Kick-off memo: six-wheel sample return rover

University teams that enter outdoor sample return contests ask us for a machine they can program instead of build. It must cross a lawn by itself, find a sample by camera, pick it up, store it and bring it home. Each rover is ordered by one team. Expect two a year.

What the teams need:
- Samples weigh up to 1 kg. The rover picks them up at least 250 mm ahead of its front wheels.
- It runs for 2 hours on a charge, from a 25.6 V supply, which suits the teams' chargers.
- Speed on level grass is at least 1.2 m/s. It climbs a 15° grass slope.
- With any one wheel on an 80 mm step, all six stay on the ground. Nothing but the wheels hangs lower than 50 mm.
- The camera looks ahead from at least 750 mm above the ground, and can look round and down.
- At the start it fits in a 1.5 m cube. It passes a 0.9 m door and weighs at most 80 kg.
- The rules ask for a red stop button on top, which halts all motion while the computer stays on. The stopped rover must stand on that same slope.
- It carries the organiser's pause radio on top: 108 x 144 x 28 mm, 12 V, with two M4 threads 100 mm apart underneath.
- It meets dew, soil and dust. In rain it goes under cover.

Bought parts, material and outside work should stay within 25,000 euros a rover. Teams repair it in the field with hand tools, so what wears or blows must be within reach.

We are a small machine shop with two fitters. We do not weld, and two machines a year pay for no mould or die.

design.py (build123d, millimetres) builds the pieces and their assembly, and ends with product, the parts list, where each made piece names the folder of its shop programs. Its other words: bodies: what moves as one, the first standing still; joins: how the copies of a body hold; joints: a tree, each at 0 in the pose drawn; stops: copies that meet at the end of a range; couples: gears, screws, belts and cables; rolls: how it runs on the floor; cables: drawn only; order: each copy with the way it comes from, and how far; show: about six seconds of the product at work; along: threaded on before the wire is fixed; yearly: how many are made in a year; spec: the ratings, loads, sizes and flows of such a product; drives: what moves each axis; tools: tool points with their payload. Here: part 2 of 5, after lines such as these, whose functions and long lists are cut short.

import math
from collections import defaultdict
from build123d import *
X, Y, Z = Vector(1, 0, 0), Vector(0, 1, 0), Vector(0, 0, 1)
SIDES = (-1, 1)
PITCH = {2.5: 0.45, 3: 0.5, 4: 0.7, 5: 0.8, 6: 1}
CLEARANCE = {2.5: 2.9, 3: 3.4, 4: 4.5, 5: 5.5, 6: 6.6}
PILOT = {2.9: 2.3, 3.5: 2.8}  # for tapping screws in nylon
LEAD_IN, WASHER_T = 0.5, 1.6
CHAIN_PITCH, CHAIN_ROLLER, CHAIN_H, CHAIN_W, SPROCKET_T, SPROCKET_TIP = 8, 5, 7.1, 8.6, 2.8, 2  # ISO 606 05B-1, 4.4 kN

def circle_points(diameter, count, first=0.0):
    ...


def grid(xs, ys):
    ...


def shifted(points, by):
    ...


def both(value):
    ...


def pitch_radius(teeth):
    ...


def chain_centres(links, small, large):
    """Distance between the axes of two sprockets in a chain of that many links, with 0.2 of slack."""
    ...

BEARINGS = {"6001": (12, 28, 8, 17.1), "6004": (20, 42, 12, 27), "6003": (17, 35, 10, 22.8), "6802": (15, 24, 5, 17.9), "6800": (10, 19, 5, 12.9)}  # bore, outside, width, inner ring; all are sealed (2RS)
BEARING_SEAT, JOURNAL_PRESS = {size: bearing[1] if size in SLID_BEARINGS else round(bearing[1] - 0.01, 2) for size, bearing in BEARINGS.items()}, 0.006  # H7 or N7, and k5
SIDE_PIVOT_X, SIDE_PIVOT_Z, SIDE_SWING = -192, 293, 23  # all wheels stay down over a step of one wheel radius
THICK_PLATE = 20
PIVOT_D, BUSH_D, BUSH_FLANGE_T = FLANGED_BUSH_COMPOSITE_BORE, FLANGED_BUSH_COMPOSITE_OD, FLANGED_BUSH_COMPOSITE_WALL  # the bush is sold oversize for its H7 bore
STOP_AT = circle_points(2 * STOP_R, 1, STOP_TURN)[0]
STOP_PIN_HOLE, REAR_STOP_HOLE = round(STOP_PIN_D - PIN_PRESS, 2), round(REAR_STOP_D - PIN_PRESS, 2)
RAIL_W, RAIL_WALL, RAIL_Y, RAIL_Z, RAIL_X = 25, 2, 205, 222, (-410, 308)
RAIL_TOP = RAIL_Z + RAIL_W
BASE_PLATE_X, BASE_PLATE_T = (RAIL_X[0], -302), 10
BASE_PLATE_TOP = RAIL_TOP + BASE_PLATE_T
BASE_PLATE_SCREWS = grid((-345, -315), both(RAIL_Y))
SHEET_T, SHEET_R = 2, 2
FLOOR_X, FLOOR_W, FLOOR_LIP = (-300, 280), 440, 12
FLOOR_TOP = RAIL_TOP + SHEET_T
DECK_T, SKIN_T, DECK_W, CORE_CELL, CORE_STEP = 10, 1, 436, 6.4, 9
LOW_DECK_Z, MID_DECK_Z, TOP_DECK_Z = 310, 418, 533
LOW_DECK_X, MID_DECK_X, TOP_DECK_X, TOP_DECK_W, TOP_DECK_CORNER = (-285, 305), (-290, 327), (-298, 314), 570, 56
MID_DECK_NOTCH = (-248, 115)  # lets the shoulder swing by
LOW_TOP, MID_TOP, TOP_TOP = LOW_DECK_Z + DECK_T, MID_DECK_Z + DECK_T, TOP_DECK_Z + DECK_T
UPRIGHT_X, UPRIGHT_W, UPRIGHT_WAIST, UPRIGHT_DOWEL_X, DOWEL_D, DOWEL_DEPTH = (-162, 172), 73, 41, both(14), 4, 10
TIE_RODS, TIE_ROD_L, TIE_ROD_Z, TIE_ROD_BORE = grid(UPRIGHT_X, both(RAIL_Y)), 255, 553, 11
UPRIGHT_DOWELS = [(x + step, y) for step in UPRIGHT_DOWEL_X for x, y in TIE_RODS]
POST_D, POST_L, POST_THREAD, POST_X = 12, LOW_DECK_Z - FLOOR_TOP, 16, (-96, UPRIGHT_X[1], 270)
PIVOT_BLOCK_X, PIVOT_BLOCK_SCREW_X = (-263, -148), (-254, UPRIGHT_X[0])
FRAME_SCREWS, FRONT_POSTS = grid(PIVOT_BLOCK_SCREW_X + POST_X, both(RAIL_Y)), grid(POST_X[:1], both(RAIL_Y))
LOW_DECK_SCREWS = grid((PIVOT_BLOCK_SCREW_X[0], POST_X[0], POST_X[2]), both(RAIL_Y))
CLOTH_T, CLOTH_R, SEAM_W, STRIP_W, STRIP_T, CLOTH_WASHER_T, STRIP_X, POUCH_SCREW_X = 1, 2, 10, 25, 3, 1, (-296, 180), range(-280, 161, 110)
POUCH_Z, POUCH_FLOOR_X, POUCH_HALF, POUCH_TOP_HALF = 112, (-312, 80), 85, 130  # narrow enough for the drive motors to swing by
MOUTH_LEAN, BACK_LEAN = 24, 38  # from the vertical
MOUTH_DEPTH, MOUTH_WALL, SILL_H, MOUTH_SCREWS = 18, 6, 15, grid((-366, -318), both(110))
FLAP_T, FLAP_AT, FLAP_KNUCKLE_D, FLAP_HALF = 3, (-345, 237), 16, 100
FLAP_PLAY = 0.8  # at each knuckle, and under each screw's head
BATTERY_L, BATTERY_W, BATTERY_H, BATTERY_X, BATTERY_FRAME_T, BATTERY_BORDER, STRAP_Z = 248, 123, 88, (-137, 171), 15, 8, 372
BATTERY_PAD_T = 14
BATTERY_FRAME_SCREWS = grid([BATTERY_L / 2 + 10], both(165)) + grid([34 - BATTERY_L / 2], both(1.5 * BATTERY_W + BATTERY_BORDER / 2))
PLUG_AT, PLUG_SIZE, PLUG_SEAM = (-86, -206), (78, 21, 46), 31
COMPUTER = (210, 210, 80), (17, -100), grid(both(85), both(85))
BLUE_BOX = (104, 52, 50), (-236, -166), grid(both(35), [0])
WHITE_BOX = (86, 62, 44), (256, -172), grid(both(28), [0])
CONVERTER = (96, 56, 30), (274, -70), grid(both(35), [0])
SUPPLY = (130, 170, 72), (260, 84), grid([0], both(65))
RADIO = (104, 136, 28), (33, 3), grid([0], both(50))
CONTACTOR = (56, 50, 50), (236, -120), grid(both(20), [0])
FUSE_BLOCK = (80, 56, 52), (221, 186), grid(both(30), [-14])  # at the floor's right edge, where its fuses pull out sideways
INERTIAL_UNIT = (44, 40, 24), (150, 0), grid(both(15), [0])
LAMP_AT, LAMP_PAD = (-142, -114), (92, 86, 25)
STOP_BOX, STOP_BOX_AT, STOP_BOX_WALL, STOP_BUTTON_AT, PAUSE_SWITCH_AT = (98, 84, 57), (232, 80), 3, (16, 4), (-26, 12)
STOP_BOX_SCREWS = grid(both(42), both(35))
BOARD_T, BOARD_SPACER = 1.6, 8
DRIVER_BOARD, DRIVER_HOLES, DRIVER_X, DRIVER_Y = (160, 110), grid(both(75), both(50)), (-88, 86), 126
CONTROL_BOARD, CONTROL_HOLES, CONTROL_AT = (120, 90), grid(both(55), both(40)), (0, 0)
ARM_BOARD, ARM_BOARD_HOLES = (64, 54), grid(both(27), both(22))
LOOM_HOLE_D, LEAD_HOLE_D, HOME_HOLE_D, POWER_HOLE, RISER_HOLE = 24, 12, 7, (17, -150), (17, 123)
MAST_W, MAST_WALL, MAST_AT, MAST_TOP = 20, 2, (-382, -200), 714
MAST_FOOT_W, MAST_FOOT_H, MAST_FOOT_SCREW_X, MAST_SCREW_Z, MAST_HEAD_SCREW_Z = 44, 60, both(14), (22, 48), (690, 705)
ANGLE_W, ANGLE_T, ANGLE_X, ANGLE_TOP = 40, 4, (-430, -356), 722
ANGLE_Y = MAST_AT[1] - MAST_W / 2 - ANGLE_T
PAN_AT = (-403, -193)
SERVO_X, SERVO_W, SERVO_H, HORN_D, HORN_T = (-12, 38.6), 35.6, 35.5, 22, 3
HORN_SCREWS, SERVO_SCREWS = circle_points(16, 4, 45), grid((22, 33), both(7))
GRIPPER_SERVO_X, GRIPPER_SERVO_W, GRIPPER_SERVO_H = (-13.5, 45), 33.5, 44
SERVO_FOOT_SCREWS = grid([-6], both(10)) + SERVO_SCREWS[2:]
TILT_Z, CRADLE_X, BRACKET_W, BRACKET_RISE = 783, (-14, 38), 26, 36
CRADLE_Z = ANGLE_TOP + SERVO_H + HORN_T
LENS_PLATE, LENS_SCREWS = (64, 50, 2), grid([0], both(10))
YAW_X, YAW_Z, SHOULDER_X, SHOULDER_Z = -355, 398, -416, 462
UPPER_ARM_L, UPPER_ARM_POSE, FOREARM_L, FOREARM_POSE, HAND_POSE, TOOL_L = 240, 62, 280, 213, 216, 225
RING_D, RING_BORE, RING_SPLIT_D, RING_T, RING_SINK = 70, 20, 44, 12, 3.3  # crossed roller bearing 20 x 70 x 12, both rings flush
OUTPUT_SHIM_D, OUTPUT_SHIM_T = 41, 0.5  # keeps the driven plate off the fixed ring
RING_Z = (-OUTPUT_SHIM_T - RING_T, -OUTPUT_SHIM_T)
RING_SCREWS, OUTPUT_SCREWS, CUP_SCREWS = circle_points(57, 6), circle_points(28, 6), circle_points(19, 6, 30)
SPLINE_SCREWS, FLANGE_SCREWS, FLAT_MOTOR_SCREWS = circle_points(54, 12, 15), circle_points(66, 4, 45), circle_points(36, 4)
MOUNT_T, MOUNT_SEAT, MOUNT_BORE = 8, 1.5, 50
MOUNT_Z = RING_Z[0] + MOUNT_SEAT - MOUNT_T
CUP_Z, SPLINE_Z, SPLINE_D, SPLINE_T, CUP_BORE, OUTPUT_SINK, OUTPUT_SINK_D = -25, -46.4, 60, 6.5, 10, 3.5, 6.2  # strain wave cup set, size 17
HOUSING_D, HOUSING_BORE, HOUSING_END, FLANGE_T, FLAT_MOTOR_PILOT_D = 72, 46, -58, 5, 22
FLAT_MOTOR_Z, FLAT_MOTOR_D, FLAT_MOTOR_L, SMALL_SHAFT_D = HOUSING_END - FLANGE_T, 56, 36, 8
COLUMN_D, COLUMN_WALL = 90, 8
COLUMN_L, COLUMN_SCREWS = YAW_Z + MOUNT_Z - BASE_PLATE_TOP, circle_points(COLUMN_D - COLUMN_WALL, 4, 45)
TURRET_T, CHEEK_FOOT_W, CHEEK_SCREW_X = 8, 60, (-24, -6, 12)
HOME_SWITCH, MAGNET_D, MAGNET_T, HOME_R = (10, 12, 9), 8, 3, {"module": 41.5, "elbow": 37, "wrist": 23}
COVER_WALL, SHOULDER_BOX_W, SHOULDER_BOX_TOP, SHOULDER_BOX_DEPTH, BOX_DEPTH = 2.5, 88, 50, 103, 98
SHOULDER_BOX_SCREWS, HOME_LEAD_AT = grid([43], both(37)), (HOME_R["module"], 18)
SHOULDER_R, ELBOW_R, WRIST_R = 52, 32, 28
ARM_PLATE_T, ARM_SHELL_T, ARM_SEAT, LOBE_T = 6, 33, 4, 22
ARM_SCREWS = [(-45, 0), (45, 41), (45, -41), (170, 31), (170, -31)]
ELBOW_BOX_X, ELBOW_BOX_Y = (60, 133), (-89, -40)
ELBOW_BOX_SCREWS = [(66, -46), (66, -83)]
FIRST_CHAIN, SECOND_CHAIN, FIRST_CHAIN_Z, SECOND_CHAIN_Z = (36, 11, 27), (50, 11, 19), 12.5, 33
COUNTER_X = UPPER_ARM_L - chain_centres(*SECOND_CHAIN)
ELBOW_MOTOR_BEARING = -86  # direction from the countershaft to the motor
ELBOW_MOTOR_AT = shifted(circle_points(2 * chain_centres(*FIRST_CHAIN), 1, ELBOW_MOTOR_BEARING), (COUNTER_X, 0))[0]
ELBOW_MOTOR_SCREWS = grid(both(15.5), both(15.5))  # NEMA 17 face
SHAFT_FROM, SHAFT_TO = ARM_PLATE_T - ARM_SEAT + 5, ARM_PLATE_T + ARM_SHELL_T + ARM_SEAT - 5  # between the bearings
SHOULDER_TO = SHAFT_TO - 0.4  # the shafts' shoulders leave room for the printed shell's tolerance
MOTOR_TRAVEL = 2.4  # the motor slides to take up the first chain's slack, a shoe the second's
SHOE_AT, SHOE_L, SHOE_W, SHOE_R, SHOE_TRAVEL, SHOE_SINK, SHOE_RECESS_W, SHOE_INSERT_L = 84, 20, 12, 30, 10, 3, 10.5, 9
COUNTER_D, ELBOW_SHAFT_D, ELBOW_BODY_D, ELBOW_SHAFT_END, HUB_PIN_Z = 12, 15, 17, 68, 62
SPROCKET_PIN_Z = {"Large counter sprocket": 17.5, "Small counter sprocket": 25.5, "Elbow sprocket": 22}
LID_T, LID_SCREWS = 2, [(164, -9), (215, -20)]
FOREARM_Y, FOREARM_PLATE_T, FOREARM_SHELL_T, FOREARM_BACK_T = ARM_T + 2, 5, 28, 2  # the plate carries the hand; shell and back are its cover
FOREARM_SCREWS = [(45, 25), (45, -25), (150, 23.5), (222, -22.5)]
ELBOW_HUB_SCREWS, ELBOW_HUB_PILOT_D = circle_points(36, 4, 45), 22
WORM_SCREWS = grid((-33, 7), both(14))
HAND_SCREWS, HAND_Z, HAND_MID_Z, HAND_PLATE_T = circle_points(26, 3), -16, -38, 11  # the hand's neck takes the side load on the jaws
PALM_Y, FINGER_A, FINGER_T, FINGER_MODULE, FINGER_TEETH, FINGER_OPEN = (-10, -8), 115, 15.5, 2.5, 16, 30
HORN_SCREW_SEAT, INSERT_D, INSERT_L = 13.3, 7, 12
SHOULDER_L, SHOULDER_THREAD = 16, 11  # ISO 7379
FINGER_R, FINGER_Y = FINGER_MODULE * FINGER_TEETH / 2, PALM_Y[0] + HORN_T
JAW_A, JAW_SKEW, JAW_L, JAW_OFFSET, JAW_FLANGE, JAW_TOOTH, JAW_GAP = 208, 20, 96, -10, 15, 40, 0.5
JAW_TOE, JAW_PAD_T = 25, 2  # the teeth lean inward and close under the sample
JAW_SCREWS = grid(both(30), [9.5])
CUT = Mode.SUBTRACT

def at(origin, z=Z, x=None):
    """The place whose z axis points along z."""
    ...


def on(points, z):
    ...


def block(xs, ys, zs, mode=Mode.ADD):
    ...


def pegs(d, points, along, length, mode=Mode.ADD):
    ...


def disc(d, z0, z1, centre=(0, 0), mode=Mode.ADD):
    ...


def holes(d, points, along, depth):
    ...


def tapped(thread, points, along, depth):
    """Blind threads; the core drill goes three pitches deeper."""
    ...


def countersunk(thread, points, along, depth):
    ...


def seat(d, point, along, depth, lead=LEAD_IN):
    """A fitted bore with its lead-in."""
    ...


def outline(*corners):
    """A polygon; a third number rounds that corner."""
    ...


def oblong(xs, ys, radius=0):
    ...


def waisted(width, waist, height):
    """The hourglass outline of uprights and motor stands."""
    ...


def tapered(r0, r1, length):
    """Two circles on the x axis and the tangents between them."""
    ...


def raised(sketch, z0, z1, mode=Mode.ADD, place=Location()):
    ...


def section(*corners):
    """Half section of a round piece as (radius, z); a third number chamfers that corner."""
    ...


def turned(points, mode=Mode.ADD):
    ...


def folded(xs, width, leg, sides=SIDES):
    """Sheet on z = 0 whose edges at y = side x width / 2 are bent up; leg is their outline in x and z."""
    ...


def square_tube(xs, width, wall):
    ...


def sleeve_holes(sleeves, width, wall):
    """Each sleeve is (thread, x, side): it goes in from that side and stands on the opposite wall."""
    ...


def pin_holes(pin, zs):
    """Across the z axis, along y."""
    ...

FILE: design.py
def make_pivot_block():
    """Drawn about the side pivot, x to the rear and y up."""
    low, high = FLOOR_TOP - SIDE_PIVOT_Z, LOW_DECK_Z - SIDE_PIVOT_Z
    with BuildPart() as part:
        raised(oblong([x - SIDE_PIVOT_X for x in PIVOT_BLOCK_X], (low, high), 2), 0, THICK_PLATE)
        seat(PIVOT_D, (0, 0, THICK_PLATE), -Z, THICK_PLATE)
        disc(STOP_PIN_HOLE, 0, THICK_PLATE, STOP_AT, CUT)
        holes(6, [(0, 0, THICK_PLATE / 2)], Y, high)
        front, rear = [x - SIDE_PIVOT_X for x in PIVOT_BLOCK_SCREW_X]
        tapped(6, [(front, low, THICK_PLATE / 2), (rear, low, THICK_PLATE / 2)], Y, 16)
        tapped(6, [(rear, high, THICK_PLATE / 2)], -Y, 16)
        tapped(6, [(front, high, THICK_PLATE / 2)], -Y, 12)
    return part.part


DECK_POST = section((0, 0), (POST_D / 2, 0, LEAD_IN), (POST_D / 2, POST_L, LEAD_IN), (0, POST_L))


def make_deck_post():
    with BuildPart() as post:
        turned(DECK_POST)
        tapped(6, [(0, 0, 0)], Z, POST_THREAD)
        tapped(6, [(0, 0, POST_L)], -Z, POST_THREAD)
    return post.part


MAST_FOOT_Y = MAST_AT[1] + (MAST_W + THICK_PLATE) / 2
MAST_FOOT_SCREWS = [(MAST_AT[0] + x, MAST_FOOT_Y) for x in MAST_FOOT_SCREW_X]


def make_arm_base_plate():
    with BuildPart() as plate:
        raised(oblong(BASE_PLATE_X, both(RAIL_Y + RAIL_W / 2), 6), 0, BASE_PLATE_T)
        for side in SIDES:
            raised(oblong((BASE_PLATE_X[0] + 24, BASE_PLATE_X[1] - 24), sorted((side * 58, side * 98)), 15), 0, BASE_PLATE_T, CUT)
        disc(50, 0, BASE_PLATE_T, (YAW_X, 0), CUT)
        holes(6, on(BASE_PLATE_SCREWS, 0), Z, BASE_PLATE_T)
        holes(5, on(MOUTH_SCREWS, 0), Z, BASE_PLATE_T)
        holes(CLEARANCE[4], on(shifted(COLUMN_SCREWS, (YAW_X, 0)), 0), Z, BASE_PLATE_T)
        holes(CLEARANCE[5], on(MAST_FOOT_SCREWS, 0), Z, BASE_PLATE_T)
    return plate.part


def fixings(*units):
    return [p for size, middle, points in units for p in shifted(points, middle)]


BOARD_SCREWS = [p for middle in grid(DRIVER_X, both(DRIVER_Y)) for p in shifted(DRIVER_HOLES, middle)] + shifted(CONTROL_HOLES, CONTROL_AT)
FLOOR_UNITS = (CONTACTOR, FUSE_BLOCK, INERTIAL_UNIT)
STRIP_Y = POUCH_TOP_HALF + 3 + STRIP_W / 2
POUCH_SCREWS = grid(POUCH_SCREW_X, both(STRIP_Y))


def make_floor():
    with BuildPart() as floor:
        folded(FLOOR_X, FLOOR_W, oblong(FLOOR_X, (SHEET_T + SHEET_R, FLOOR_LIP)))
        holes(CLEARANCE[6], on(FRAME_SCREWS, 0), Z, SHEET_T)
        holes(CLEARANCE[4], on(fixings(*FLOOR_UNITS), 0), Z, SHEET_T)
        holes(CLEARANCE[3], on(BOARD_SCREWS, 0), Z, SHEET_T)
        holes(PILOT[3.5], on(POUCH_SCREWS, 0), Z, SHEET_T)
    return floor.part


FRAME_FIXINGS = [(middle + way * x, y) for middle, way in zip(BATTERY_X, (1, -1)) for x, y in BATTERY_FRAME_SCREWS]
PLUG_SCREWS = grid(both(26), [0])
MID_UNITS = (COMPUTER, BLUE_BOX, WHITE_BOX, CONVERTER, SUPPLY)
DECK_HOLES = {
    "low": {CLEARANCE[6]: TIE_RODS + LOW_DECK_SCREWS, CLEARANCE[4]: FRAME_FIXINGS + shifted(PLUG_SCREWS, PLUG_AT), LOOM_HOLE_D: [POWER_HOLE, RISER_HOLE]},
    "mid": {CLEARANCE[6]: TIE_RODS, DOWEL_D + 0.3: UPRIGHT_DOWELS, CLEARANCE[4]: fixings(*MID_UNITS), LOOM_HOLE_D: [RISER_HOLE]},
    "top": {CLEARANCE[6]: TIE_RODS, CLEARANCE[4]: fixings(RADIO) + shifted(STOP_BOX_SCREWS, STOP_BOX_AT)}}


def deck_outline(deck):
    if deck == "low":
        return oblong(LOW_DECK_X, both(DECK_W / 2), 6)
    if deck == "top":
        (front, rear), half, cut = TOP_DECK_X, TOP_DECK_W / 2, TOP_DECK_CORNER
        right = [(rear, half - cut), (rear - cut, half), (front + cut, half), (front, half - cut)]
        return outline(*[(x, y, 15) for x, y in right], *[(x, -y, 15) for x, y in reversed(right)])
    (front, rear), half, (notch_x, notch_y) = MID_DECK_X, DECK_W / 2, MID_DECK_NOTCH
    return outline((front, -half, 6), (rear, -half, 6), (rear, half, 6), (front, half, 6), (front, notch_y, 6), (notch_x, notch_y, 12), (notch_x, -notch_y, 12), (front, -notch_y, 6))


def deck_layer(deck, thickness):
    raised(deck_outline(deck), 0, thickness)
    for d, points in DECK_HOLES[deck].items():
        holes(d, on(points, 0), Z, thickness)


def deck_core(deck):
    """Aramid honeycomb, potted with resin round every hole; only the cells that the edge cuts open are drawn"""
    thickness, rim = DECK_T - 2 * SKIN_T, deck_outline(deck).face().outer_wire()
    count = int(rim.length / CORE_STEP)
    cells = [at(rim.position_at(k / count), Z, rim.tangent_at(k / count)) for k in range(count)]
    deck_layer(deck, thickness)
    with BuildPart(mode=Mode.PRIVATE) as cell:
        hexagon(CORE_CELL, 0, thickness)
    with Locations(*[place for place in cells if all(math.dist(tuple(place.position)[:2], p) > 14 for points in DECK_HOLES[deck].values() for p in points)]):
        add(cell.part, mode=CUT)


def make_low_deck_skin():
    with BuildPart() as skin:
        deck_layer("low", SKIN_T)
    return skin.part


def make_low_deck_core():
    with BuildPart() as core:
        deck_core("low")
    return core.part


def make_mid_deck_skin():
    with BuildPart() as skin:
        deck_layer("mid", SKIN_T)
    return skin.part


def make_mid_deck_core():
    with BuildPart() as core:
        deck_core("mid")
    return core.part


def make_top_deck_skin():
    with BuildPart() as skin:
        deck_layer("top", SKIN_T)
    return skin.part


def make_top_deck_core():
    with BuildPart() as core:
        deck_core("top")
    return core.part


def upright(height):
    """y = 0 is the end at the middle deck."""
    raised(waisted(UPRIGHT_W, UPRIGHT_WAIST, height), 0, THICK_PLATE)
    holes(TIE_ROD_BORE, [(0, 0, THICK_PLATE / 2)], Y, height)  # for the tie rod
    holes(DOWEL_D, [(x, 0, THICK_PLATE / 2) for x in UPRIGHT_DOWEL_X], Y, DOWEL_DEPTH)
    with Locations(*[at((x, DOWEL_DEPTH, THICK_PLATE / 2), Y) for x in UPRIGHT_DOWEL_X]):
        Cone(DOWEL_D / 2 - 0.1, 0, 1.1, align=(Align.CENTER, Align.CENTER, Align.MIN), mode=CUT)  # the drill's point


def make_lower_upright():
    with BuildPart() as part:
        upright(MID_DECK_Z - LOW_TOP)
    return part.part


def make_upper_upright():
    with BuildPart() as part:
        upright(TOP_DECK_Z - MID_TOP)
    return part.part


PACK_X, PACK_Y = both(BATTERY_L / 2), both(1.5 * BATTERY_W)
FRAME_HALF, KEEPER_X, KEEPER_SCREW_Y = PACK_Y[1] + BATTERY_BORDER, PACK_X[0] - 0.3, both(PACK_Y[1] + BATTERY_BORDER / 2)


def make_battery_frame():
    """Open at the deck's end: with the keeper off, the blocks slide out there; at the front the middle one goes last, past the arm's column."""
    inner = PACK_X[1] + 2 * BATTERY_BORDER + 2
    with BuildPart() as frame:
        raised(outline((KEEPER_X, -FRAME_HALF), (inner, -FRAME_HALF, 4), (inner, FRAME_HALF, 4), (KEEPER_X, FRAME_HALF)), 0, BATTERY_FRAME_T)
        raised(oblong((KEEPER_X - 5, PACK_X[1] + 0.3), both(PACK_Y[1] + 0.3), 2), 0, BATTERY_FRAME_T, CUT)
        holes(PILOT[3.5], on(BATTERY_FRAME_SCREWS, 0), Z, BATTERY_FRAME_T)
        holes(PILOT[3.5], [(KEEPER_X, y, BATTERY_FRAME_T / 2) for y in KEEPER_SCREW_Y], X, 15)
    return frame.part


def make_battery_keeper():
    with BuildPart() as keeper:
        raised(oblong(both(FRAME_HALF), (0, BATTERY_FRAME_T)), 0, BATTERY_BORDER)
        holes(3.9, [(x, BATTERY_FRAME_T / 2, 0) for x in KEEPER_SCREW_Y], Z, BATTERY_BORDER)
    return keeper.part


def make_battery_pad():
    """Foam that the middle deck presses on the blocks"""
    with BuildPart() as pad:
        raised(oblong(both(12), both(PACK_Y[1] - 20), 5), 0, BATTERY_PAD_T)
    return pad.part


def make_lamp_pad():
    length, width, height = LAMP_PAD
    with BuildPart() as pad:
        raised(oblong(both(length / 2), both(width / 2), 10), 0, height)
        disc(18, 0, height, mode=CUT)
        block(both(2), (-width, 0), (0, height), CUT)  # the lamp's cable comes out through this slit
    return pad.part


def make_stop_box():
    (length, width, height), wall = STOP_BOX, STOP_BOX_WALL
    with BuildPart() as box:
        raised(oblong(both(length / 2), both(width / 2), 2), 0, height)
        raised(oblong(both(length / 2 - wall), both(width / 2 - wall)), 0, height - wall, CUT)
        pegs(10, on(STOP_BOX_SCREWS, 0), Z, height - wall)
        holes(PILOT[3.5], on(STOP_BOX_SCREWS, 0), Z, 14)
        holes(22.3, on([STOP_BUTTON_AT], height), -Z, wall)  # for a 22 mm push button
        holes(6.4, on([PAUSE_SWITCH_AT], height), -Z, wall)
        holes(12, [(length / 2, -25, 13)], -X, wall)
        holes(5, [(length / 2, 24, 16)], -X, wall)
    return box.part


# The pouch is cut from coated cloth, whose edges the cut seals, and sewn: one panel for its floor, sides and top hems, one for its back
POUCH_H = RAIL_TOP - POUCH_Z
SIDE_FOLD = math.degrees(math.atan2(POUCH_H, POUCH_TOP_HALF - POUCH_HALF))
SIDE_RISE = math.sin(math.radians(SIDE_FOLD))
MOUTH_RUN, BACK_RUN = [math.tan(math.radians(lean)) for lean in (MOUTH_LEAN, BACK_LEAN)]


def setback(angle):
    """From where two outer faces would meet to where their fold begins."""
    return (CLOTH_R + CLOTH_T) * math.tan(math.radians(angle / 2))


SIDE_L = (POUCH_H - CLOTH_T - (2 * CLOTH_R + CLOTH_T) * (1 - math.cos(math.radians(SIDE_FOLD)))) / SIDE_RISE
POUCH_TOP_X = (POUCH_FLOOR_X[0] - SIDE_L * SIDE_RISE * MOUTH_RUN, POUCH_FLOOR_X[1] + SIDE_L * SIDE_RISE * BACK_RUN)
POUCH_FLAT_HALF, HEM_W = POUCH_HALF - setback(SIDE_FOLD), STRIP_W + 1
MOUTH_STUD_AT = (30, 85)  # up each side


def cloth_fold(place, xs, angle):
    """Folds the cloth about the place's x axis, toward +z if the angle is positive; gives the place where it runs on flat along y."""
    axis = (0, 0, CLOTH_T + CLOTH_R if angle > 0 else -CLOTH_R)
    revolve(place * Plane.XZ.location * oblong(xs, (0, CLOTH_T)), Axis((place * Pos(axis)).position, Plane(place).x_dir * (1 if angle > 0 else -1)), abs(angle))
    return place * Pos(axis) * Rot(angle, 0, 0) * Pos(0, 0, -axis[2])


def pouch_side():
    """Outline of a side, and the holes of the screws that hold it on the mouth."""
    corners = [(POUCH_FLOOR_X[0], 0), (POUCH_FLOOR_X[1], 0), (POUCH_TOP_X[1], SIDE_L), (POUCH_TOP_X[0], SIDE_L)]
    return corners, [(POUCH_FLOOR_X[0] - up * SIDE_RISE * MOUTH_RUN + MOUTH_DEPTH / 2, up) for up in MOUTH_STUD_AT]


POUCH_FLOOR_SCREWS = grid([POUCH_FLOOR_X[0] + MOUTH_DEPTH / 2 - 2], both(45))
SIDE_FOOT = Pos(0, POUCH_FLAT_HALF, POUCH_Z + CLOTH_T + CLOTH_R) * Rot(SIDE_FOLD, 0, 0) * Pos(0, 0, -CLOTH_T - CLOTH_R)
HEM_Y = (SIDE_FOOT * Pos(0, SIDE_L, -CLOTH_R)).position.Y


def make_pouch():
    corners, screws = pouch_side()
    with BuildPart() as pouch:
        raised(oblong(POUCH_FLOOR_X, (0, POUCH_FLAT_HALF)), POUCH_Z, POUCH_Z + CLOTH_T)
        side = cloth_fold(Pos(0, POUCH_FLAT_HALF, POUCH_Z), POUCH_FLOOR_X, SIDE_FOLD)
        raised(outline(*corners), 0, CLOTH_T, place=side)
        hem = cloth_fold(side * Pos(0, SIDE_L, 0), POUCH_TOP_X, -SIDE_FOLD)
        raised(oblong(POUCH_TOP_X, (0, HEM_W)), 0, CLOTH_T, place=hem)
        holes(3.9, [(side * Pos(*p)).position for p in screws], Plane(side).z_dir, CLOTH_T)
        mirror(about=Plane.XZ)
        holes(3.9, on(POUCH_FLOOR_SCREWS, POUCH_Z) + on(POUCH_SCREWS, RAIL_TOP - CLOTH_T), Z, CLOTH_T)
    return pouch.part


POUCH_BACK = Pos(POUCH_FLOOR_X[1] - 4, 0, POUCH_Z + CLOTH_T) * at((0, 0, 0), (-1, 0, BACK_RUN), -Y)  # its y axis runs up the slope
BACK_L = (POUCH_H - 3) / math.cos(math.radians(BACK_LEAN))


def pouch_back():
    """Corners of the back panel, and its seam allowances as (place, length, fold)."""
    inside = Plane(POUCH_BACK).to_local_coords((SIDE_FOOT * Pos(0, 0, CLOTH_T)).position)
    normal = Plane(POUCH_BACK).to_local_coords(POUCH_BACK.position + Plane(SIDE_FOOT).z_dir)
    fold, foot = math.degrees(math.acos(normal.Z)), setback(90 - BACK_LEAN)
    half = lambda y: -(inside.dot(normal) + setback(fold) * math.hypot(normal.X, normal.Y) - normal.Y * y) / normal.X
    corners = [Vector(side * half(y), y) for side, y in ((-1, foot), (1, foot), (1, BACK_L), (-1, BACK_L))]
    edges = ((corners[1], corners[0], 90 - BACK_LEAN), (corners[2], corners[1], fold), (corners[0], corners[3], fold))
    return [(c.X, c.Y) for c in corners], [(at((a + b) / 2, Z, b - a), (b - a).length - 2 * SEAM_W - 4, angle) for a, b, angle in edges]


def make_pouch_back():
    corners, seams = pouch_back()
    with BuildPart() as back:
        raised(outline(*corners), 0, CLOTH_T)
        for place, length, angle in seams:
            raised(oblong(both(length / 2), (0, SEAM_W)), 0, CLOTH_T, place=cloth_fold(place, both(length / 2), angle))
    return back.part


def make_pouch_strip():
    with BuildPart() as strip:
        raised(oblong(STRIP_X, both(STRIP_W / 2), 3), 0, STRIP_T)
        holes(3.9, [(x, 0, 0) for x in POUCH_SCREW_X], Z, STRIP_T)
    return strip.part


ACROSS, ALONG = at((0, 0, 0), -Y, X), at((0, 0, 0), X, Y)  # sketches in x and z, and in y and z
SIDE_INSIDE = (SIDE_FOOT * Pos(0, 0, CLOTH_T)).position


def pouch_section(inset, low, radius):
    half = lambda z: SIDE_INSIDE.Y + (z - SIDE_INSIDE.Z) / math.tan(math.radians(SIDE_FOLD)) - inset / SIDE_RISE
    return outline((-half(low), low, radius), (half(low), low, radius), (half(RAIL_TOP), RAIL_TOP), (-half(RAIL_TOP), RAIL_TOP))


def mouth_x(z, behind=0):
    return POUCH_FLOOR_X[0] + behind - (z - POUCH_Z) * MOUTH_RUN


def make_pouch_mouth():
    """A stiff hoop that holds the pouch open, with the sill that the flap shuts on and the flap's two bearings."""
    low, (front, rear) = POUCH_Z + CLOTH_T, (MOUTH_SCREWS[0][0] - 7, MOUTH_SCREWS[-1][0] + 7)
    with BuildPart() as mouth:
        raised(outline((mouth_x(low), low), (mouth_x(low, MOUTH_DEPTH), low), (mouth_x(RAIL_TOP, MOUTH_DEPTH), RAIL_TOP), (mouth_x(RAIL_TOP), RAIL_TOP)), *both(POUCH_TOP_HALF), place=ACROSS)
        raised(pouch_section(MOUTH_WALL, POUCH_Z + SILL_H, 6), front, 0, CUT, ALONG)
        for side in SIDES:
            raised(outline((front, RAIL_TOP), (front, RAIL_TOP - 22), (rear, RAIL_TOP - 22), (rear, RAIL_TOP)), *sorted((side * (FLAP_HALF + FLAP_PLAY), side * POUCH_TOP_HALF)), place=ACROSS)
        for side in SIDES:
            holes(8.3, [(FLAP_AT[0], side * FLAP_HALF, FLAP_AT[1])], Y * side, SHOULDER_L)
            holes(14, [(FLAP_AT[0], side * (FLAP_HALF + SHOULDER_L - FLAP_PLAY), FLAP_AT[1])], Y * side, 15)
        raised(pouch_section(0, low, CLOTH_R + 1), front, 0, Mode.INTERSECT, ALONG)
        holes(CLEARANCE[5], on(MOUTH_SCREWS, RAIL_TOP), -Z, 22)
        holes(10, on(MOUTH_SCREWS, RAIL_TOP - 12), -Z, 40)
        for point, way in mouth_studs():
            holes(PILOT[3.5], [point], -way, CLOTH_T + 10)
    return mouth.part


def mouth_studs():
    """Where each screw bears on the cloth, and the way that it comes from."""
    out, points = -Plane(SIDE_FOOT).z_dir, [(SIDE_FOOT * Pos(*p)).position for p in pouch_side()[1]]
    return [(Vector(*p, POUCH_Z), -Z) for p in POUCH_FLOOR_SCREWS] + [(Vector(p.X, side * p.Y, p.Z), Vector(0, side * out.Y, out.Z)) for side in SIDES for p in points]


FLAP = at((FLAP_AT[0], 0, FLAP_AT[1]), (1, 0, MOUTH_RUN), Y)  # its y axis runs up the flap, its z axis into the pouch
FLAP_FACE = Plane(FLAP).to_local_coords(Vector(mouth_x(POUCH_Z, MOUTH_DEPTH), 0, POUCH_Z))
FLAP_L = math.floor(-FLAP_FACE.Y - 6)
FLAP_OPEN = round(90 - MOUTH_LEAN + math.degrees(math.asin((RAIL_TOP - FLAP_AT[1] - FLAP_FACE.Z - FLAP_T) / FLAP_L)), 1)  # its tip meets the floor


def make_pouch_flap():
    """The hand pushes it inward; its weight shuts it on the sill, and nothing inside can push it open."""
    face, ear = FLAP_FACE.Z, FLAP_KNUCKLE_D / 2
    with BuildPart() as flap:
        raised(outline((-FLAP_HALF, 0), (-FLAP_HALF, -FLAP_L / 2), (5 - POUCH_HALF, -FLAP_L, 8), (POUCH_HALF - 5, -FLAP_L, 8), (FLAP_HALF, -FLAP_L / 2), (FLAP_HALF, 0)), face, face + FLAP_T)
        for side in SIDES:
            pegs(2 * ear, [(side * FLAP_HALF, 0, 0)], X * -side, INSERT_L + 4)
            holes(INSERT_D, [(side * FLAP_HALF, 0, 0)], X * -side, INSERT_L + 1)
    return flap.part


def circuit_board(size, points):
    raised(oblong(both(size[0] / 2), both(size[1] / 2)), 0, BOARD_T)
    holes(3.2, on(points, 0), Z, BOARD_T)


def make_driver_board():
    with BuildPart() as board:
        circuit_board(DRIVER_BOARD, DRIVER_HOLES)
    return board.part


def make_control_board():
    with BuildPart() as board:
        circuit_board(CONTROL_BOARD, CONTROL_HOLES)
    return board.part


def make_arm_board():
    with BuildPart() as board:
        circuit_board(ARM_BOARD, ARM_BOARD_HOLES)
    return board.part

# ---------------------------------------------------------------- Mast and camera head
MAST_X = (0, MAST_TOP - BASE_PLATE_TOP)
MAST_SLEEVES = [(5, z, Y) for z in MAST_SCREW_Z] + [(4, z - BASE_PLATE_TOP, -Y) for z in MAST_HEAD_SCREW_Z]


def make_mast():
    with BuildPart() as mast:
        square_tube(MAST_X, MAST_W, MAST_WALL)
        sleeve_holes(MAST_SLEEVES, MAST_W, MAST_WALL)
    return mast.part


def make_mast_foot():
    half = MAST_FOOT_W / 2
    with BuildPart() as foot:
        raised(outline((-half, 0), (half, 0), (half, 22, 4), (MAST_W / 2, MAST_FOOT_H, 3), (-MAST_W / 2, MAST_FOOT_H, 3), (-half, 22, 4)), 0, THICK_PLATE)
        holes(5, [(0, y, 0) for y in MAST_SCREW_Z], Z, THICK_PLATE)
        tapped(5, [(x, 0, THICK_PLATE / 2) for x in MAST_FOOT_SCREW_X], Y, 12)
    return foot.part


def make_mast_angle():
    """Its corner is the x axis, its legs run along y and z."""
    with BuildPart() as angle:
        block(ANGLE_X, (0, ANGLE_W), (0, ANGLE_T))
        block(ANGLE_X, (0, ANGLE_T), (0, ANGLE_W))
        holes(CLEARANCE[4], [(MAST_AT[0], ANGLE_TOP - z, 0) for z in MAST_HEAD_SCREW_Z], Z, ANGLE_T)
        holes(CLEARANCE[2.5], [(x, 0, y - ANGLE_Y) for x, y in shifted(SERVO_FOOT_SCREWS, PAN_AT)], Y, ANGLE_T)
    return angle.part


CRADLE_W, BRACKET_SPAN = SERVO_H + 2 * SHEET_T, SERVO_H + 2 * HORN_T + 2 * SHEET_T
CRADLE_SCREWS = shifted(SERVO_SCREWS, (0, TILT_Z - CRADLE_Z))


def make_servo_cradle():
    low, top, step = SHEET_T + SHEET_R, TILT_Z - CRADLE_Z + 14, 17
    with BuildPart() as cradle:
        folded(CRADLE_X, CRADLE_W, outline((CRADLE_X[0], low), (CRADLE_X[1], low), (CRADLE_X[1], top, 3), (step, top, 3), (step, low + 7, 2), (CRADLE_X[0], low + 7)))
        holes(CLEARANCE[2.5], on(HORN_SCREWS, 0), Z, SHEET_T)
        holes(CLEARANCE[2.5], [(x, -CRADLE_W / 2, z) for x, z in CRADLE_SCREWS], Y, CRADLE_W)
    return cradle.part


def make_tilt_bracket():
    half, axis = BRACKET_W / 2, BRACKET_RISE + SHEET_T
    with BuildPart() as bracket:
        folded(both(half), BRACKET_SPAN, outline((-half, SHEET_T + SHEET_R), (half, SHEET_T + SHEET_R), (half, axis + half, half - 1), (-half, axis + half, half - 1)))
        holes(CLEARANCE[4], on(LENS_SCREWS, 0), Z, SHEET_T)
        holes(CLEARANCE[2.5], [(x, -BRACKET_SPAN / 2, axis + z) for x, z in HORN_SCREWS], Y, BRACKET_SPAN)
        holes(8, [(0, -BRACKET_SPAN / 2, axis), (0, -BRACKET_SPAN / 2, 17)], Y, BRACKET_SPAN)
    return bracket.part


def make_lens_plate():
    length, width, thickness = LENS_PLATE
    with BuildPart() as plate:
        raised(oblong((25 - length, 25), both(width / 2), 4), 0, thickness)
        holes(CLEARANCE[4], on(LENS_SCREWS, 0), Z, thickness)
    return plate.part


# ---------------------------------------------------------------- Arm
def make_arm_column():
    with BuildPart() as column:
        disc(COLUMN_D, 0, COLUMN_L)
        disc(COLUMN_D - 2 * COLUMN_WALL, 0, COLUMN_L, mode=CUT)
        tapped(4, on(COLUMN_SCREWS, 0), Z, 12)
        tapped(4, on(COLUMN_SCREWS, COLUMN_L), -Z, 12)
        holes(16, [(0, 0, 26)], X, COLUMN_D)
    return column.part


def module_seat():
    disc(MOUNT_BORE, 0, MOUNT_T, mode=CUT)
    seat(RING_D, (0, 0, MOUNT_T), -Z, MOUNT_SEAT)
    holes(CLEARANCE[3], on(RING_SCREWS, 0), Z, MOUNT_T)


def make_column_cap():
    with BuildPart() as cap:
        disc(COLUMN_D + 4, 0, MOUNT_T)
        module_seat()
        holes(CLEARANCE[4], on(COLUMN_SCREWS, 0), Z, MOUNT_T)
    return cap.part


JOINT_HOUSING = section((HOUSING_BORE / 2, MOUNT_Z + 4, 0.3), (MOUNT_BORE / 2 - 0.02, MOUNT_Z + 4, LEAD_IN), (MOUNT_BORE / 2 - 0.02, MOUNT_Z), (HOUSING_D / 2, MOUNT_Z, LEAD_IN), (HOUSING_D / 2, HOUSING_END, 0.3),
                        (SPLINE_D / 2, HOUSING_END, 0.3), (SPLINE_D / 2, SPLINE_Z), (HOUSING_BORE / 2, SPLINE_Z))


def make_joint_housing():
    with BuildPart() as housing:
        turned(JOINT_HOUSING)
        tapped(3, on(RING_SCREWS, MOUNT_Z), -Z, 8)
        tapped(3, on(SPLINE_SCREWS, SPLINE_Z), Z, 7)
        tapped(3, on(FLANGE_SCREWS, HOUSING_END), Z, 7)
    return housing.part


OUTPUT_HUB = section((0, CUP_Z - 3), (CUP_BORE / 2 - 0.01, CUP_Z - 3, LEAD_IN), (CUP_BORE / 2 - 0.01, CUP_Z), (19.5, CUP_Z, LEAD_IN), (19.5, RING_Z[0], LEAD_IN), (RING_BORE / 2 - 0.01, RING_Z[0]), (RING_BORE / 2 - 0.01, 4, LEAD_IN), (0, 4))


def make_output_hub():
    with BuildPart() as hub:
        turned(OUTPUT_HUB)
        holes(CLEARANCE[3], on(OUTPUT_SCREWS, CUP_Z), Z, RING_Z[0] - CUP_Z)
        holes(OUTPUT_SINK_D, on(OUTPUT_SCREWS, CUP_Z), Z, OUTPUT_SINK)
        tapped(5, on(CUP_SCREWS, CUP_Z), Z, 8)
        holes(5 - PITCH[5], on(CUP_SCREWS, CUP_Z), Z, 11.5)  # room for the tap's chips
    return hub.part


def make_output_shim():
    with BuildPart() as shim:
        disc(OUTPUT_SHIM_D, 0, OUTPUT_SHIM_T)
        disc(RING_BORE + 0.3, 0, OUTPUT_SHIM_T, mode=CUT)
        holes(CLEARANCE[3], on(OUTPUT_SCREWS, 0), Z, OUTPUT_SHIM_T)
    return shim.part


MOTOR_FLANGE = section((FLAT_MOTOR_PILOT_D / 2, FLAT_MOTOR_Z, 0.3), (HOUSING_D / 2, FLAT_MOTOR_Z, LEAD_IN), (HOUSING_D / 2, HOUSING_END), (SPLINE_D / 2 - 0.02, HOUSING_END),
                       (SPLINE_D / 2 - 0.02, HOUSING_END + 1, 0.3), (FLAT_MOTOR_PILOT_D / 2, HOUSING_END + 1))


def make_motor_flange():
    with BuildPart() as flange:
        turned(MOTOR_FLANGE)
        holes(CLEARANCE[3], on(FLANGE_SCREWS, FLAT_MOTOR_Z), Z, FLANGE_T)
        countersunk(3, on(FLAT_MOTOR_SCREWS, HOUSING_END + 1), -Z, FLANGE_T + 1)
    return flange.part


CHEEK_SCREWS = [(SHOULDER_X - YAW_X + x, MOUNT_Z + MOUNT_T / 2) for x in CHEEK_SCREW_X]


def output_seat(thickness):
    seat(RING_BORE, (0, 0, thickness), -Z, thickness)
    holes(CLEARANCE[3], on(OUTPUT_SCREWS, 0), Z, thickness)


def magnet_seat(point, way, depth):
    holes(MAGNET_D + 0.1, [point], way, depth)


def make_turret_plate():
    front = SHOULDER_X - YAW_X - CHEEK_FOOT_W / 2
    with BuildPart() as plate:
        raised(outline((front, -40, 8), (36, -40, 30), (36, 36, 30), (-30, 36, 20), (SHOULDER_X - YAW_X + 4, -2, 6), (front, -2, 6)), 0, TURRET_T)  # the upper arm swings down beside its front
        output_seat(TURRET_T)
        magnet_seat((-HOME_R["module"], 0, 0), Z, TURRET_T)
        holes(CLEARANCE[4], on(CHEEK_SCREWS, 0), Z, TURRET_T)
    return plate.part


def shoulder_box_outline(inset=0.0):
    half = SHOULDER_BOX_W / 2 - inset
    return outline((-half, -half, half - 8), (SHOULDER_BOX_TOP - inset, -half, 3), (SHOULDER_BOX_TOP - inset, half, 3), (-half, half, half - 8))


def make_shoulder_cheek():
    """Drawn about the shoulder, x to the rear and y down."""
    sole = SHOULDER_Z - YAW_Z - TURRET_T
    with BuildPart() as cheek:
        raised(Rot(0, 0, -UPPER_ARM_POSE) * shoulder_box_outline(), 0, MOUNT_T)
        block(both(CHEEK_FOOT_W / 2), (0, sole), (0, MOUNT_T))
        module_seat()
        tapped(4, [(x, sole, MOUNT_T / 2) for x in CHEEK_SCREW_X], -Y, 9)
        holes(3.9, [Vector(p).rotate(Axis.Z, -UPPER_ARM_POSE) for p in SHOULDER_BOX_SCREWS], Z, MOUNT_T)
        holes(HOME_HOLE_D, [Vector(HOME_LEAD_AT).rotate(Axis.Z, -UPPER_ARM_POSE)], Z, MOUNT_T)
    return cheek.part


def make_shoulder_box():
    with BuildPart() as box:
        raised(shoulder_box_outline(), -SHOULDER_BOX_DEPTH, MOUNT_Z)
        fillet(box.edges().group_by(Axis.Z)[0], 2)
        raised(shoulder_box_outline(COVER_WALL), COVER_WALL - SHOULDER_BOX_DEPTH, MOUNT_Z, CUT)
        pegs(10, on(SHOULDER_BOX_SCREWS, MOUNT_Z), -Z, 20)
        holes(PILOT[3.5], on(SHOULDER_BOX_SCREWS, MOUNT_Z), -Z, 14)
        holes(10, [(-SHOULDER_BOX_W / 2, 0, 11 - SHOULDER_BOX_DEPTH)], X, 5)
    return box.part


def upper_arm_outline(inset=0.0):
    return tapered(SHOULDER_R - inset, ELBOW_R - inset, UPPER_ARM_L)


def lobe_outline(inset=0.0):
    return oblong((ELBOW_BOX_X[0] + inset, ELBOW_BOX_X[1] - inset), (ELBOW_BOX_Y[0] + inset, 0), 3)


def bearing_pocket(bearing, x, face, way, blind=True):
    seat(BEARING_SEAT[bearing], (x, 0, face), way, ARM_SEAT)
    holes(BEARINGS[bearing][1] - 4, [(x, 0, face)], way, ARM_SEAT + 0.6 if blind else ARM_PLATE_T)


FIRST_CHAIN_PLACE, SECOND_CHAIN_PLACE = Pos(COUNTER_X, 0, 0) * Rot(0, 0, ELBOW_MOTOR_BEARING), Pos(UPPER_ARM_L, 0, 0) * Rot(0, 0, 180)
SHOE_LEAN = math.degrees(math.asin((pitch_radius(SECOND_CHAIN[2]) - pitch_radius(SECOND_CHAIN[1])) / chain_centres(*SECOND_CHAIN)))
SHOE_PLACE = SECOND_CHAIN_PLACE * Rot(0, 0, -SHOE_LEAN) * Pos(SHOE_AT, pitch_radius(SECOND_CHAIN[2]) + (CHAIN_H + SHOE_W) / 2, 0)  # its -y axis points into the chain


def shoe_slot(width):
    with BuildSketch() as slot:
        SlotCenterPoint((0, -SHOE_TRAVEL / 2), (0, 0), width)
    return SHOE_PLACE * slot.sketch


def make_chain_shoe():
    height = ARM_SHELL_T - 1
    with BuildPart() as shoe:
        raised(oblong(both(SHOE_L / 2), both(SHOE_W / 2), 2), 0, height)
        disc(2 * SHOE_R, 0, height, (0, SHOE_R - SHOE_W / 2), Mode.INTERSECT)
        disc(6, 0, SHOE_INSERT_L + 1, mode=CUT)
    return shoe.part


def make_upper_arm_plate():
    with BuildPart() as plate:
        raised(upper_arm_outline(), 0, ARM_PLATE_T)
        raised(lobe_outline(), 0, ARM_PLATE_T)
        raised(oblong((172, 205), (-22, -10), 5), 0, ARM_PLATE_T, CUT)  # the chain is checked and greased through here
        raised(shoe_slot(6), 0, ARM_PLATE_T, CUT)  # the shoe is set from under the lid
        raised(shoe_slot(SHOE_RECESS_W), 0, SHOE_SINK, CUT)
        output_seat(ARM_PLATE_T)
        magnet_seat((HOME_R["module"], 0, 0), Z, ARM_PLATE_T)
        bearing_pocket("6800", COUNTER_X, ARM_PLATE_T, -Z)
        bearing_pocket("6802", UPPER_ARM_L, ARM_PLATE_T, -Z)
        with BuildSketch():
            with Locations(ELBOW_MOTOR_AT):
                SlotCenterToCenter(MOTOR_TRAVEL, FLAT_MOTOR_PILOT_D + 0.4, rotation=90)
                with Locations(*ELBOW_MOTOR_SCREWS):
                    SlotCenterToCenter(MOTOR_TRAVEL, CLEARANCE[3], rotation=90)
        extrude(amount=ARM_PLATE_T, mode=CUT)
        holes(4, on(ARM_SCREWS, 0), Z, ARM_PLATE_T)
        holes(3, on(LID_SCREWS, 0), Z, ARM_PLATE_T)
        holes(3.9, on(ELBOW_BOX_SCREWS, 0), Z, ARM_PLATE_T)
    return plate.part


ELBOW_MAGNET_AT = shifted(circle_points(2 * HOME_R["elbow"], 1, UPPER_ARM_POSE - FOREARM_POSE), (UPPER_ARM_L, 0))[0]


def make_upper_arm_back():
    """z = 0 is its inner face."""
    with BuildPart() as plate:
        raised(upper_arm_outline(), 0, ARM_PLATE_T)
        bearing_pocket("6800", COUNTER_X, 0, Z)
        bearing_pocket("6802", UPPER_ARM_L, 0, Z, blind=False)
        countersunk(4, on(ARM_SCREWS, ARM_PLATE_T), -Z, ARM_PLATE_T)
        magnet_seat((*ELBOW_MAGNET_AT, 0), Z, ARM_PLATE_T)
    return plate.part


def make_upper_arm_shell():
    with BuildPart() as shell:
        raised(upper_arm_outline(), 0, ARM_SHELL_T)
        raised(lobe_outline(), 0, LOBE_T)
        raised(upper_arm_outline(COVER_WALL), 0, ARM_SHELL_T, CUT)
        raised(lobe_outline(COVER_WALL), 0, LOBE_T - COVER_WALL, CUT)
        pegs(11, on(ARM_SCREWS, 0), Z, ARM_SHELL_T)
        holes(CLEARANCE[4], on(ARM_SCREWS, 0), Z, ARM_SHELL_T)
    return shell.part


def make_chain_lid():
    with BuildPart() as lid:
        raised(upper_arm_outline(), 0, LID_T)
        raised(outline((76, -70), (300, -70), (300, -5), (76, -5, 34)), 0, LID_T, Mode.INTERSECT)
        block((0, ELBOW_BOX_X[1] + 1), (-100, ELBOW_BOX_Y[1] + 1), (0, LID_T), CUT)
        holes(CLEARANCE[3], on(LID_SCREWS, 0), Z, LID_T)
        holes(CLEARANCE[4], on(ARM_SCREWS[-1:], 0), Z, LID_T)  # clears the tip of a link screw
    return lid.part


ARM_BOARD_AT = (sum(ELBOW_BOX_X) / 2 + 2, ELBOW_BOX_Y[1] + 6.5, -46)


def make_elbow_box():
    (x0, x1), (y0, y1), wall = ELBOW_BOX_X, ELBOW_BOX_Y, 2
    studs = [(ARM_BOARD_AT[0] + x, ARM_BOARD_AT[1], ARM_BOARD_AT[2] + z) for x, z in ARM_BOARD_HOLES]
    with BuildPart() as box:
        raised(oblong((x0, x1), (y0, y1), 2), -BOX_DEPTH, 0)
        fillet(box.edges().group_by(Axis.Z)[0], 1.5)
        block((x0 + wall, x1 - wall), (y0 + wall, y1 - wall), (wall - BOX_DEPTH, 0), CUT)
        pegs(10, on(ELBOW_BOX_SCREWS, 0), -Z, 20)
        holes(PILOT[3.5], on(ELBOW_BOX_SCREWS, 0), -Z, 14)
        pegs(7, studs, -Y, ARM_BOARD_AT[1] - y1 + 1)
        holes(PILOT[2.9], studs, -Y, ARM_BOARD_AT[1] - y1 + wall)
        holes(8, [(ELBOW_MOTOR_AT[0], y1, 10 - BOX_DEPTH)], -Y, wall)
    return box.part


COUNTER_JOURNAL, ELBOW_JOURNAL = (BEARINGS["6800"][0] + JOURNAL_PRESS) / 2, (ELBOW_SHAFT_D + JOURNAL_PRESS) / 2
COUNTERSHAFT = section((0, SHAFT_FROM - 5), (COUNTER_JOURNAL, SHAFT_FROM - 5, LEAD_IN), (COUNTER_JOURNAL, SHAFT_FROM), (COUNTER_D / 2 - 0.01, SHAFT_FROM, 0.3), (COUNTER_D / 2 - 0.01, SHOULDER_TO, 0.3),
                       (COUNTER_JOURNAL, SHOULDER_TO), (COUNTER_JOURNAL, SHAFT_TO + 5, LEAD_IN), (0, SHAFT_TO + 5))


def make_countershaft():
    with BuildPart() as shaft:
        turned(COUNTERSHAFT)
        pin_holes("Sprocket pin", [SPROCKET_PIN_Z[f"{size} counter sprocket"] for size in ("Large", "Small")])
    return shaft.part


ELBOW_SHAFT = section((0, SHAFT_FROM - 5), (ELBOW_JOURNAL, SHAFT_FROM - 5, LEAD_IN), (ELBOW_JOURNAL, SHAFT_FROM), (ELBOW_BODY_D / 2 - 0.01, SHAFT_FROM, 0.3), (ELBOW_BODY_D / 2 - 0.01, SHOULDER_TO, 0.3),
                      (ELBOW_JOURNAL, SHOULDER_TO), (ELBOW_JOURNAL, SHAFT_TO + 6), (ELBOW_SHAFT_D / 2 - 0.02, SHAFT_TO + 7), (ELBOW_SHAFT_D / 2 - 0.02, ELBOW_SHAFT_END, LEAD_IN), (0, ELBOW_SHAFT_END))


def make_elbow_shaft():
    with BuildPart() as shaft:
        turned(ELBOW_SHAFT)
        pin_holes("Cross pin", [SPROCKET_PIN_Z["Elbow sprocket"], HUB_PIN_Z])
    return shaft.part


ELBOW_HUB_END, ELBOW_HUB_FLANGE, ELBOW_BOSS_D = ELBOW_SHAFT_END - FOREARM_Y, FOREARM_PLATE_T + 7, 28
ELBOW_HUB = section((ELBOW_SHAFT_D / 2, 0, LEAD_IN), (ELBOW_HUB_PILOT_D / 2, 0, LEAD_IN), (ELBOW_HUB_PILOT_D / 2, FOREARM_PLATE_T), (23, FOREARM_PLATE_T, LEAD_IN), (23, ELBOW_HUB_FLANGE, LEAD_IN),
                    (ELBOW_BOSS_D / 2, ELBOW_HUB_FLANGE), (ELBOW_BOSS_D / 2, ELBOW_HUB_END, LEAD_IN), (ELBOW_SHAFT_D / 2, ELBOW_HUB_END, LEAD_IN))


def make_elbow_hub():
    with BuildPart() as hub:
        turned(ELBOW_HUB)
        holes(4, on(ELBOW_HUB_SCREWS, FOREARM_PLATE_T), Z, ELBOW_HUB_FLANGE - FOREARM_PLATE_T)
        pin_holes("Cross pin", [HUB_PIN_Z - FOREARM_Y])
    return hub.part


def forearm_outline(inset=0.0):
    return tapered(ELBOW_R - inset, WRIST_R - inset, FOREARM_L)


def make_forearm_plate():
    with BuildPart() as plate:
        raised(forearm_outline(), 0, FOREARM_PLATE_T)
        disc(ELBOW_HUB_PILOT_D + 0.2, 0, FOREARM_PLATE_T, mode=CUT)
        disc(14.2, 0, FOREARM_PLATE_T, (FOREARM_L, 0), CUT)
        countersunk(4, on(ELBOW_HUB_SCREWS, 0), Z, FOREARM_PLATE_T)
        countersunk(3, on(shifted(WORM_SCREWS, (FOREARM_L, 0)), 0), Z, FOREARM_PLATE_T)
        holes(3, on(FOREARM_SCREWS, 0), Z, FOREARM_PLATE_T)
    return plate.part


def make_forearm_back():
    with BuildPart() as plate:
        raised(forearm_outline(), 0, FOREARM_BACK_T)
        holes(CLEARANCE[3], on(FOREARM_SCREWS, 0), Z, FOREARM_BACK_T)
    return plate.part


def make_forearm_shell():
    with BuildPart() as shell:
        raised(forearm_outline(), 0, FOREARM_SHELL_T)
        raised(forearm_outline(COVER_WALL), 0, FOREARM_SHELL_T, CUT)
        pegs(10, on(FOREARM_SCREWS, 0), Z, FOREARM_SHELL_T)
        holes(CLEARANCE[3], on(FOREARM_SCREWS, 0), Z, FOREARM_SHELL_T)
        holes(14, [(100, ELBOW_R + 2, FOREARM_SHELL_T / 2)], -Y, 10)
    return shell.part


WRIST_SET_Z, WRIST_BOSS_D = -6, 18
WRIST_HUB = section((SMALL_SHAFT_D / 2, HAND_Z, LEAD_IN), (17, HAND_Z, LEAD_IN), (17, HAND_Z + 5, LEAD_IN), (WRIST_BOSS_D / 2, HAND_Z + 5), (WRIST_BOSS_D / 2, -1, LEAD_IN), (SMALL_SHAFT_D / 2, -1, LEAD_IN))


def make_wrist_hub():
    with BuildPart() as hub:
        turned(WRIST_HUB)
        holes(3, on(HAND_SCREWS, HAND_Z), Z, 5)
        holes(5, [(0, 0, WRIST_SET_Z)], Y, WRIST_BOSS_D)
    return hub.part


DRIVEN_FINGER_Z, IDLE_FINGER_Z = HAND_MID_Z + FINGER_R, HAND_MID_Z - FINGER_R
PALM_T, IDLE_BOSS_Y, WRIST_MAGNET_Z = 5, (FINGER_Y - 0.3 - INSERT_L, FINGER_Y - 0.3), -HOME_SWITCH[2] - 2


def make_hand_body():
    """x runs from the wrist to the fingers, y is the back of the hand."""
    outer, palm_top, near, far = HAND_Z - HAND_PLATE_T, PALM_Y[0] + PALM_T, IDLE_FINGER_Z - 12, DRIVEN_FINGER_Z + GRIPPER_SERVO_W / 2
    palm = at((0, PALM_Y[0], 0), Y, X)
    with BuildPart() as hand:
        raised(tapered(18, 18, 50), outer, HAND_Z)
        block((28, 70), (PALM_Y[0], 18), (IDLE_FINGER_Z, HAND_Z))
        block((31, 67), (palm_top, 15), (IDLE_FINGER_Z, outer), CUT)
        raised(outline((60, -IDLE_FINGER_Z), (60, -far, 4), (FINGER_A + 16, -far, 6), (FINGER_A + 16, -near, 10), (FINGER_A - 16, -near, 10)), 0, PALM_T, place=palm)
        block((FINGER_A - FINGER_R - FINGER_MODULE - 1.5, FINGER_A + 20), (PALM_Y[1] + 0.6, palm_top), (near, far), CUT)  # the fingers swing over this step
        block((64, FINGER_A), (PALM_Y[0] - 7, PALM_Y[0]), (IDLE_FINGER_Z, HAND_MID_Z - 3))  # rib beside the servo
        pegs(18, [(FINGER_A, IDLE_BOSS_Y[0], IDLE_FINGER_Z)], Y, IDLE_BOSS_Y[1] - IDLE_BOSS_Y[0])
        disc(MAGNET_D + 3, HAND_Z, WRIST_MAGNET_Z, (HOME_R["wrist"], 0))
        magnet_seat((HOME_R["wrist"], 0, WRIST_MAGNET_Z), -Z, MAGNET_T)
        disc(SMALL_SHAFT_D + 0.2, outer, HAND_Z, mode=CUT)
        holes(CLEARANCE[3], on(HAND_SCREWS, outer), Z, HAND_PLATE_T)
        holes(HORN_D + 1, [(FINGER_A, PALM_Y[0], DRIVEN_FINGER_Z)], Y, PALM_T)
        holes(INSERT_D, [(FINGER_A, palm_top, IDLE_FINGER_Z)], -Y, 20)
        holes(CLEARANCE[2.5], [(FINGER_A - x, PALM_Y[0], DRIVEN_FINGER_Z + z) for x, z in SERVO_SCREWS], Y, PALM_T)
    return hand.part


def gear_sector(first, count):
    """Involute teeth of 20 degrees, the first at that angle."""
    base, tip, root = FINGER_R * math.cos(math.radians(20)), FINGER_R + FINGER_MODULE, FINGER_R - 1.25 * FINGER_MODULE
    involute = lambda r: math.tan(math.acos(base / r)) - math.acos(base / r)
    half = lambda r: math.pi / 2 / FINGER_TEETH - 0.12 / FINGER_R + involute(FINGER_R) - involute(max(r, base))
    flank = [root, base, (base + FINGER_R) / 2, FINGER_R, (FINGER_R + tip) / 2, tip]
    turns = [(r, math.radians(first + 360 * k / FINGER_TEETH) + side * half(r)) for k in range(count) for side in SIDES for r in flank[::-side]]
    return outline((0, 0), *[(r * math.cos(a), r * math.sin(a)) for r, a in turns])


JAW_SPREAD = JAW_GAP + (JAW_SCREWS[0][1] + JAW_PAD_T) * math.cos(math.radians(JAW_TOE)) + JAW_TOOTH * math.sin(math.radians(JAW_TOE))


def jaw_place(side):
    return Pos(JAW_A, 0, HAND_MID_Z) * Rot(0, 0, -JAW_SKEW) * at((0, JAW_OFFSET, side * JAW_SPREAD), X, Y * side) * Rot(JAW_TOE, 0, 0)


def finger(side, first_tooth, teeth):
    """Drawn in the hand's frame, on that side of its middle."""
    pivot = at((FINGER_A, FINGER_Y, HAND_MID_Z + side * FINGER_R), Y, X)
    reach, lateral = JAW_A - FINGER_A, lambda offset: side * (FINGER_R - offset)
    raised(gear_sector(first_tooth, teeth), 0, FINGER_T, place=pivot)
    pegs(2 * FINGER_R - 2.7 * FINGER_MODULE, [pivot.position], Y, FINGER_T)
    inner, outer, jaw = JAW_SPREAD - 3, JAW_SPREAD + 9, jaw_place(side)
    raised(outline((0, lateral(24)), (35, lateral(24), 10), (70, lateral(outer), 10), (reach + 5, lateral(outer)), (reach + 5, lateral(inner)), (72, lateral(inner), 10), (37, lateral(10), 10), (0, lateral(10))),
           0, FINGER_T, place=pivot)
    raised(oblong(both(JAW_L), both(25)), 0, 30, CUT, jaw)
    raised(oblong(both(JAW_L / 2 - 2), (-5, 8), 2), -8, 0, place=jaw)
    holes(PILOT[2.9], [(jaw * Pos(x, 0, 0)).position for x, y in JAW_SCREWS], -Plane(jaw).z_dir, 9)
    return pivot


def make_driven_finger():
    with BuildPart() as part:
        pivot = finger(1, 45, 5)
        holes(CLEARANCE[2.5], [(pivot * Pos(*p)).position for p in HORN_SCREWS], Y, FINGER_T)
        holes(23, [(pivot * Pos(0, 0, HORN_SCREW_SEAT)).position], Y, FINGER_T)
    return part.part


def make_idle_finger():
    with BuildPart() as part:
        pivot = finger(-1, -146.25, 6)
        holes(8.3, [pivot.position], Y, FINGER_T)
    return part.part


def jaw_teeth():
    """The middle tooth is the shortest, so that the four outer tips take a sample first."""
    half, low, valley = JAW_L / 2, SHEET_T + SHEET_R, 12
    right = [(half, low), (half, JAW_TOOTH), (half - 4, JAW_TOOTH), (half / 2 + 2, valley, 1.5), (half / 2 - 8, valley, 1.5), (1.5, JAW_TOOTH - 3)]
    return outline(*right, *[(-c[0], *c[1:]) for c in reversed(right)])


def make_jaw():
    """Its flange lies on z = 0, its three teeth rise from the edge at -y."""
    width = JAW_FLANGE + SHEET_T + SHEET_R
    with BuildPart() as jaw:
        folded(both(JAW_L / 2), width, jaw_teeth(), sides=(-1,))
        holes(3.3, [(x, y - width / 2, 0) for x, y in JAW_SCREWS], Z, SHEET_T)
    return jaw.part


def make_jaw_pad():
    with BuildPart() as pad:
        raised(jaw_teeth(), 0, JAW_PAD_T)
    return pad.part


# ---------------------------------------------------------------- Bought parts
def hexagon(across, z0, z1, mode=Mode.ADD):
    raised(outline(*circle_points(across / math.cos(math.radians(30)), 6)), z0, z1, mode)
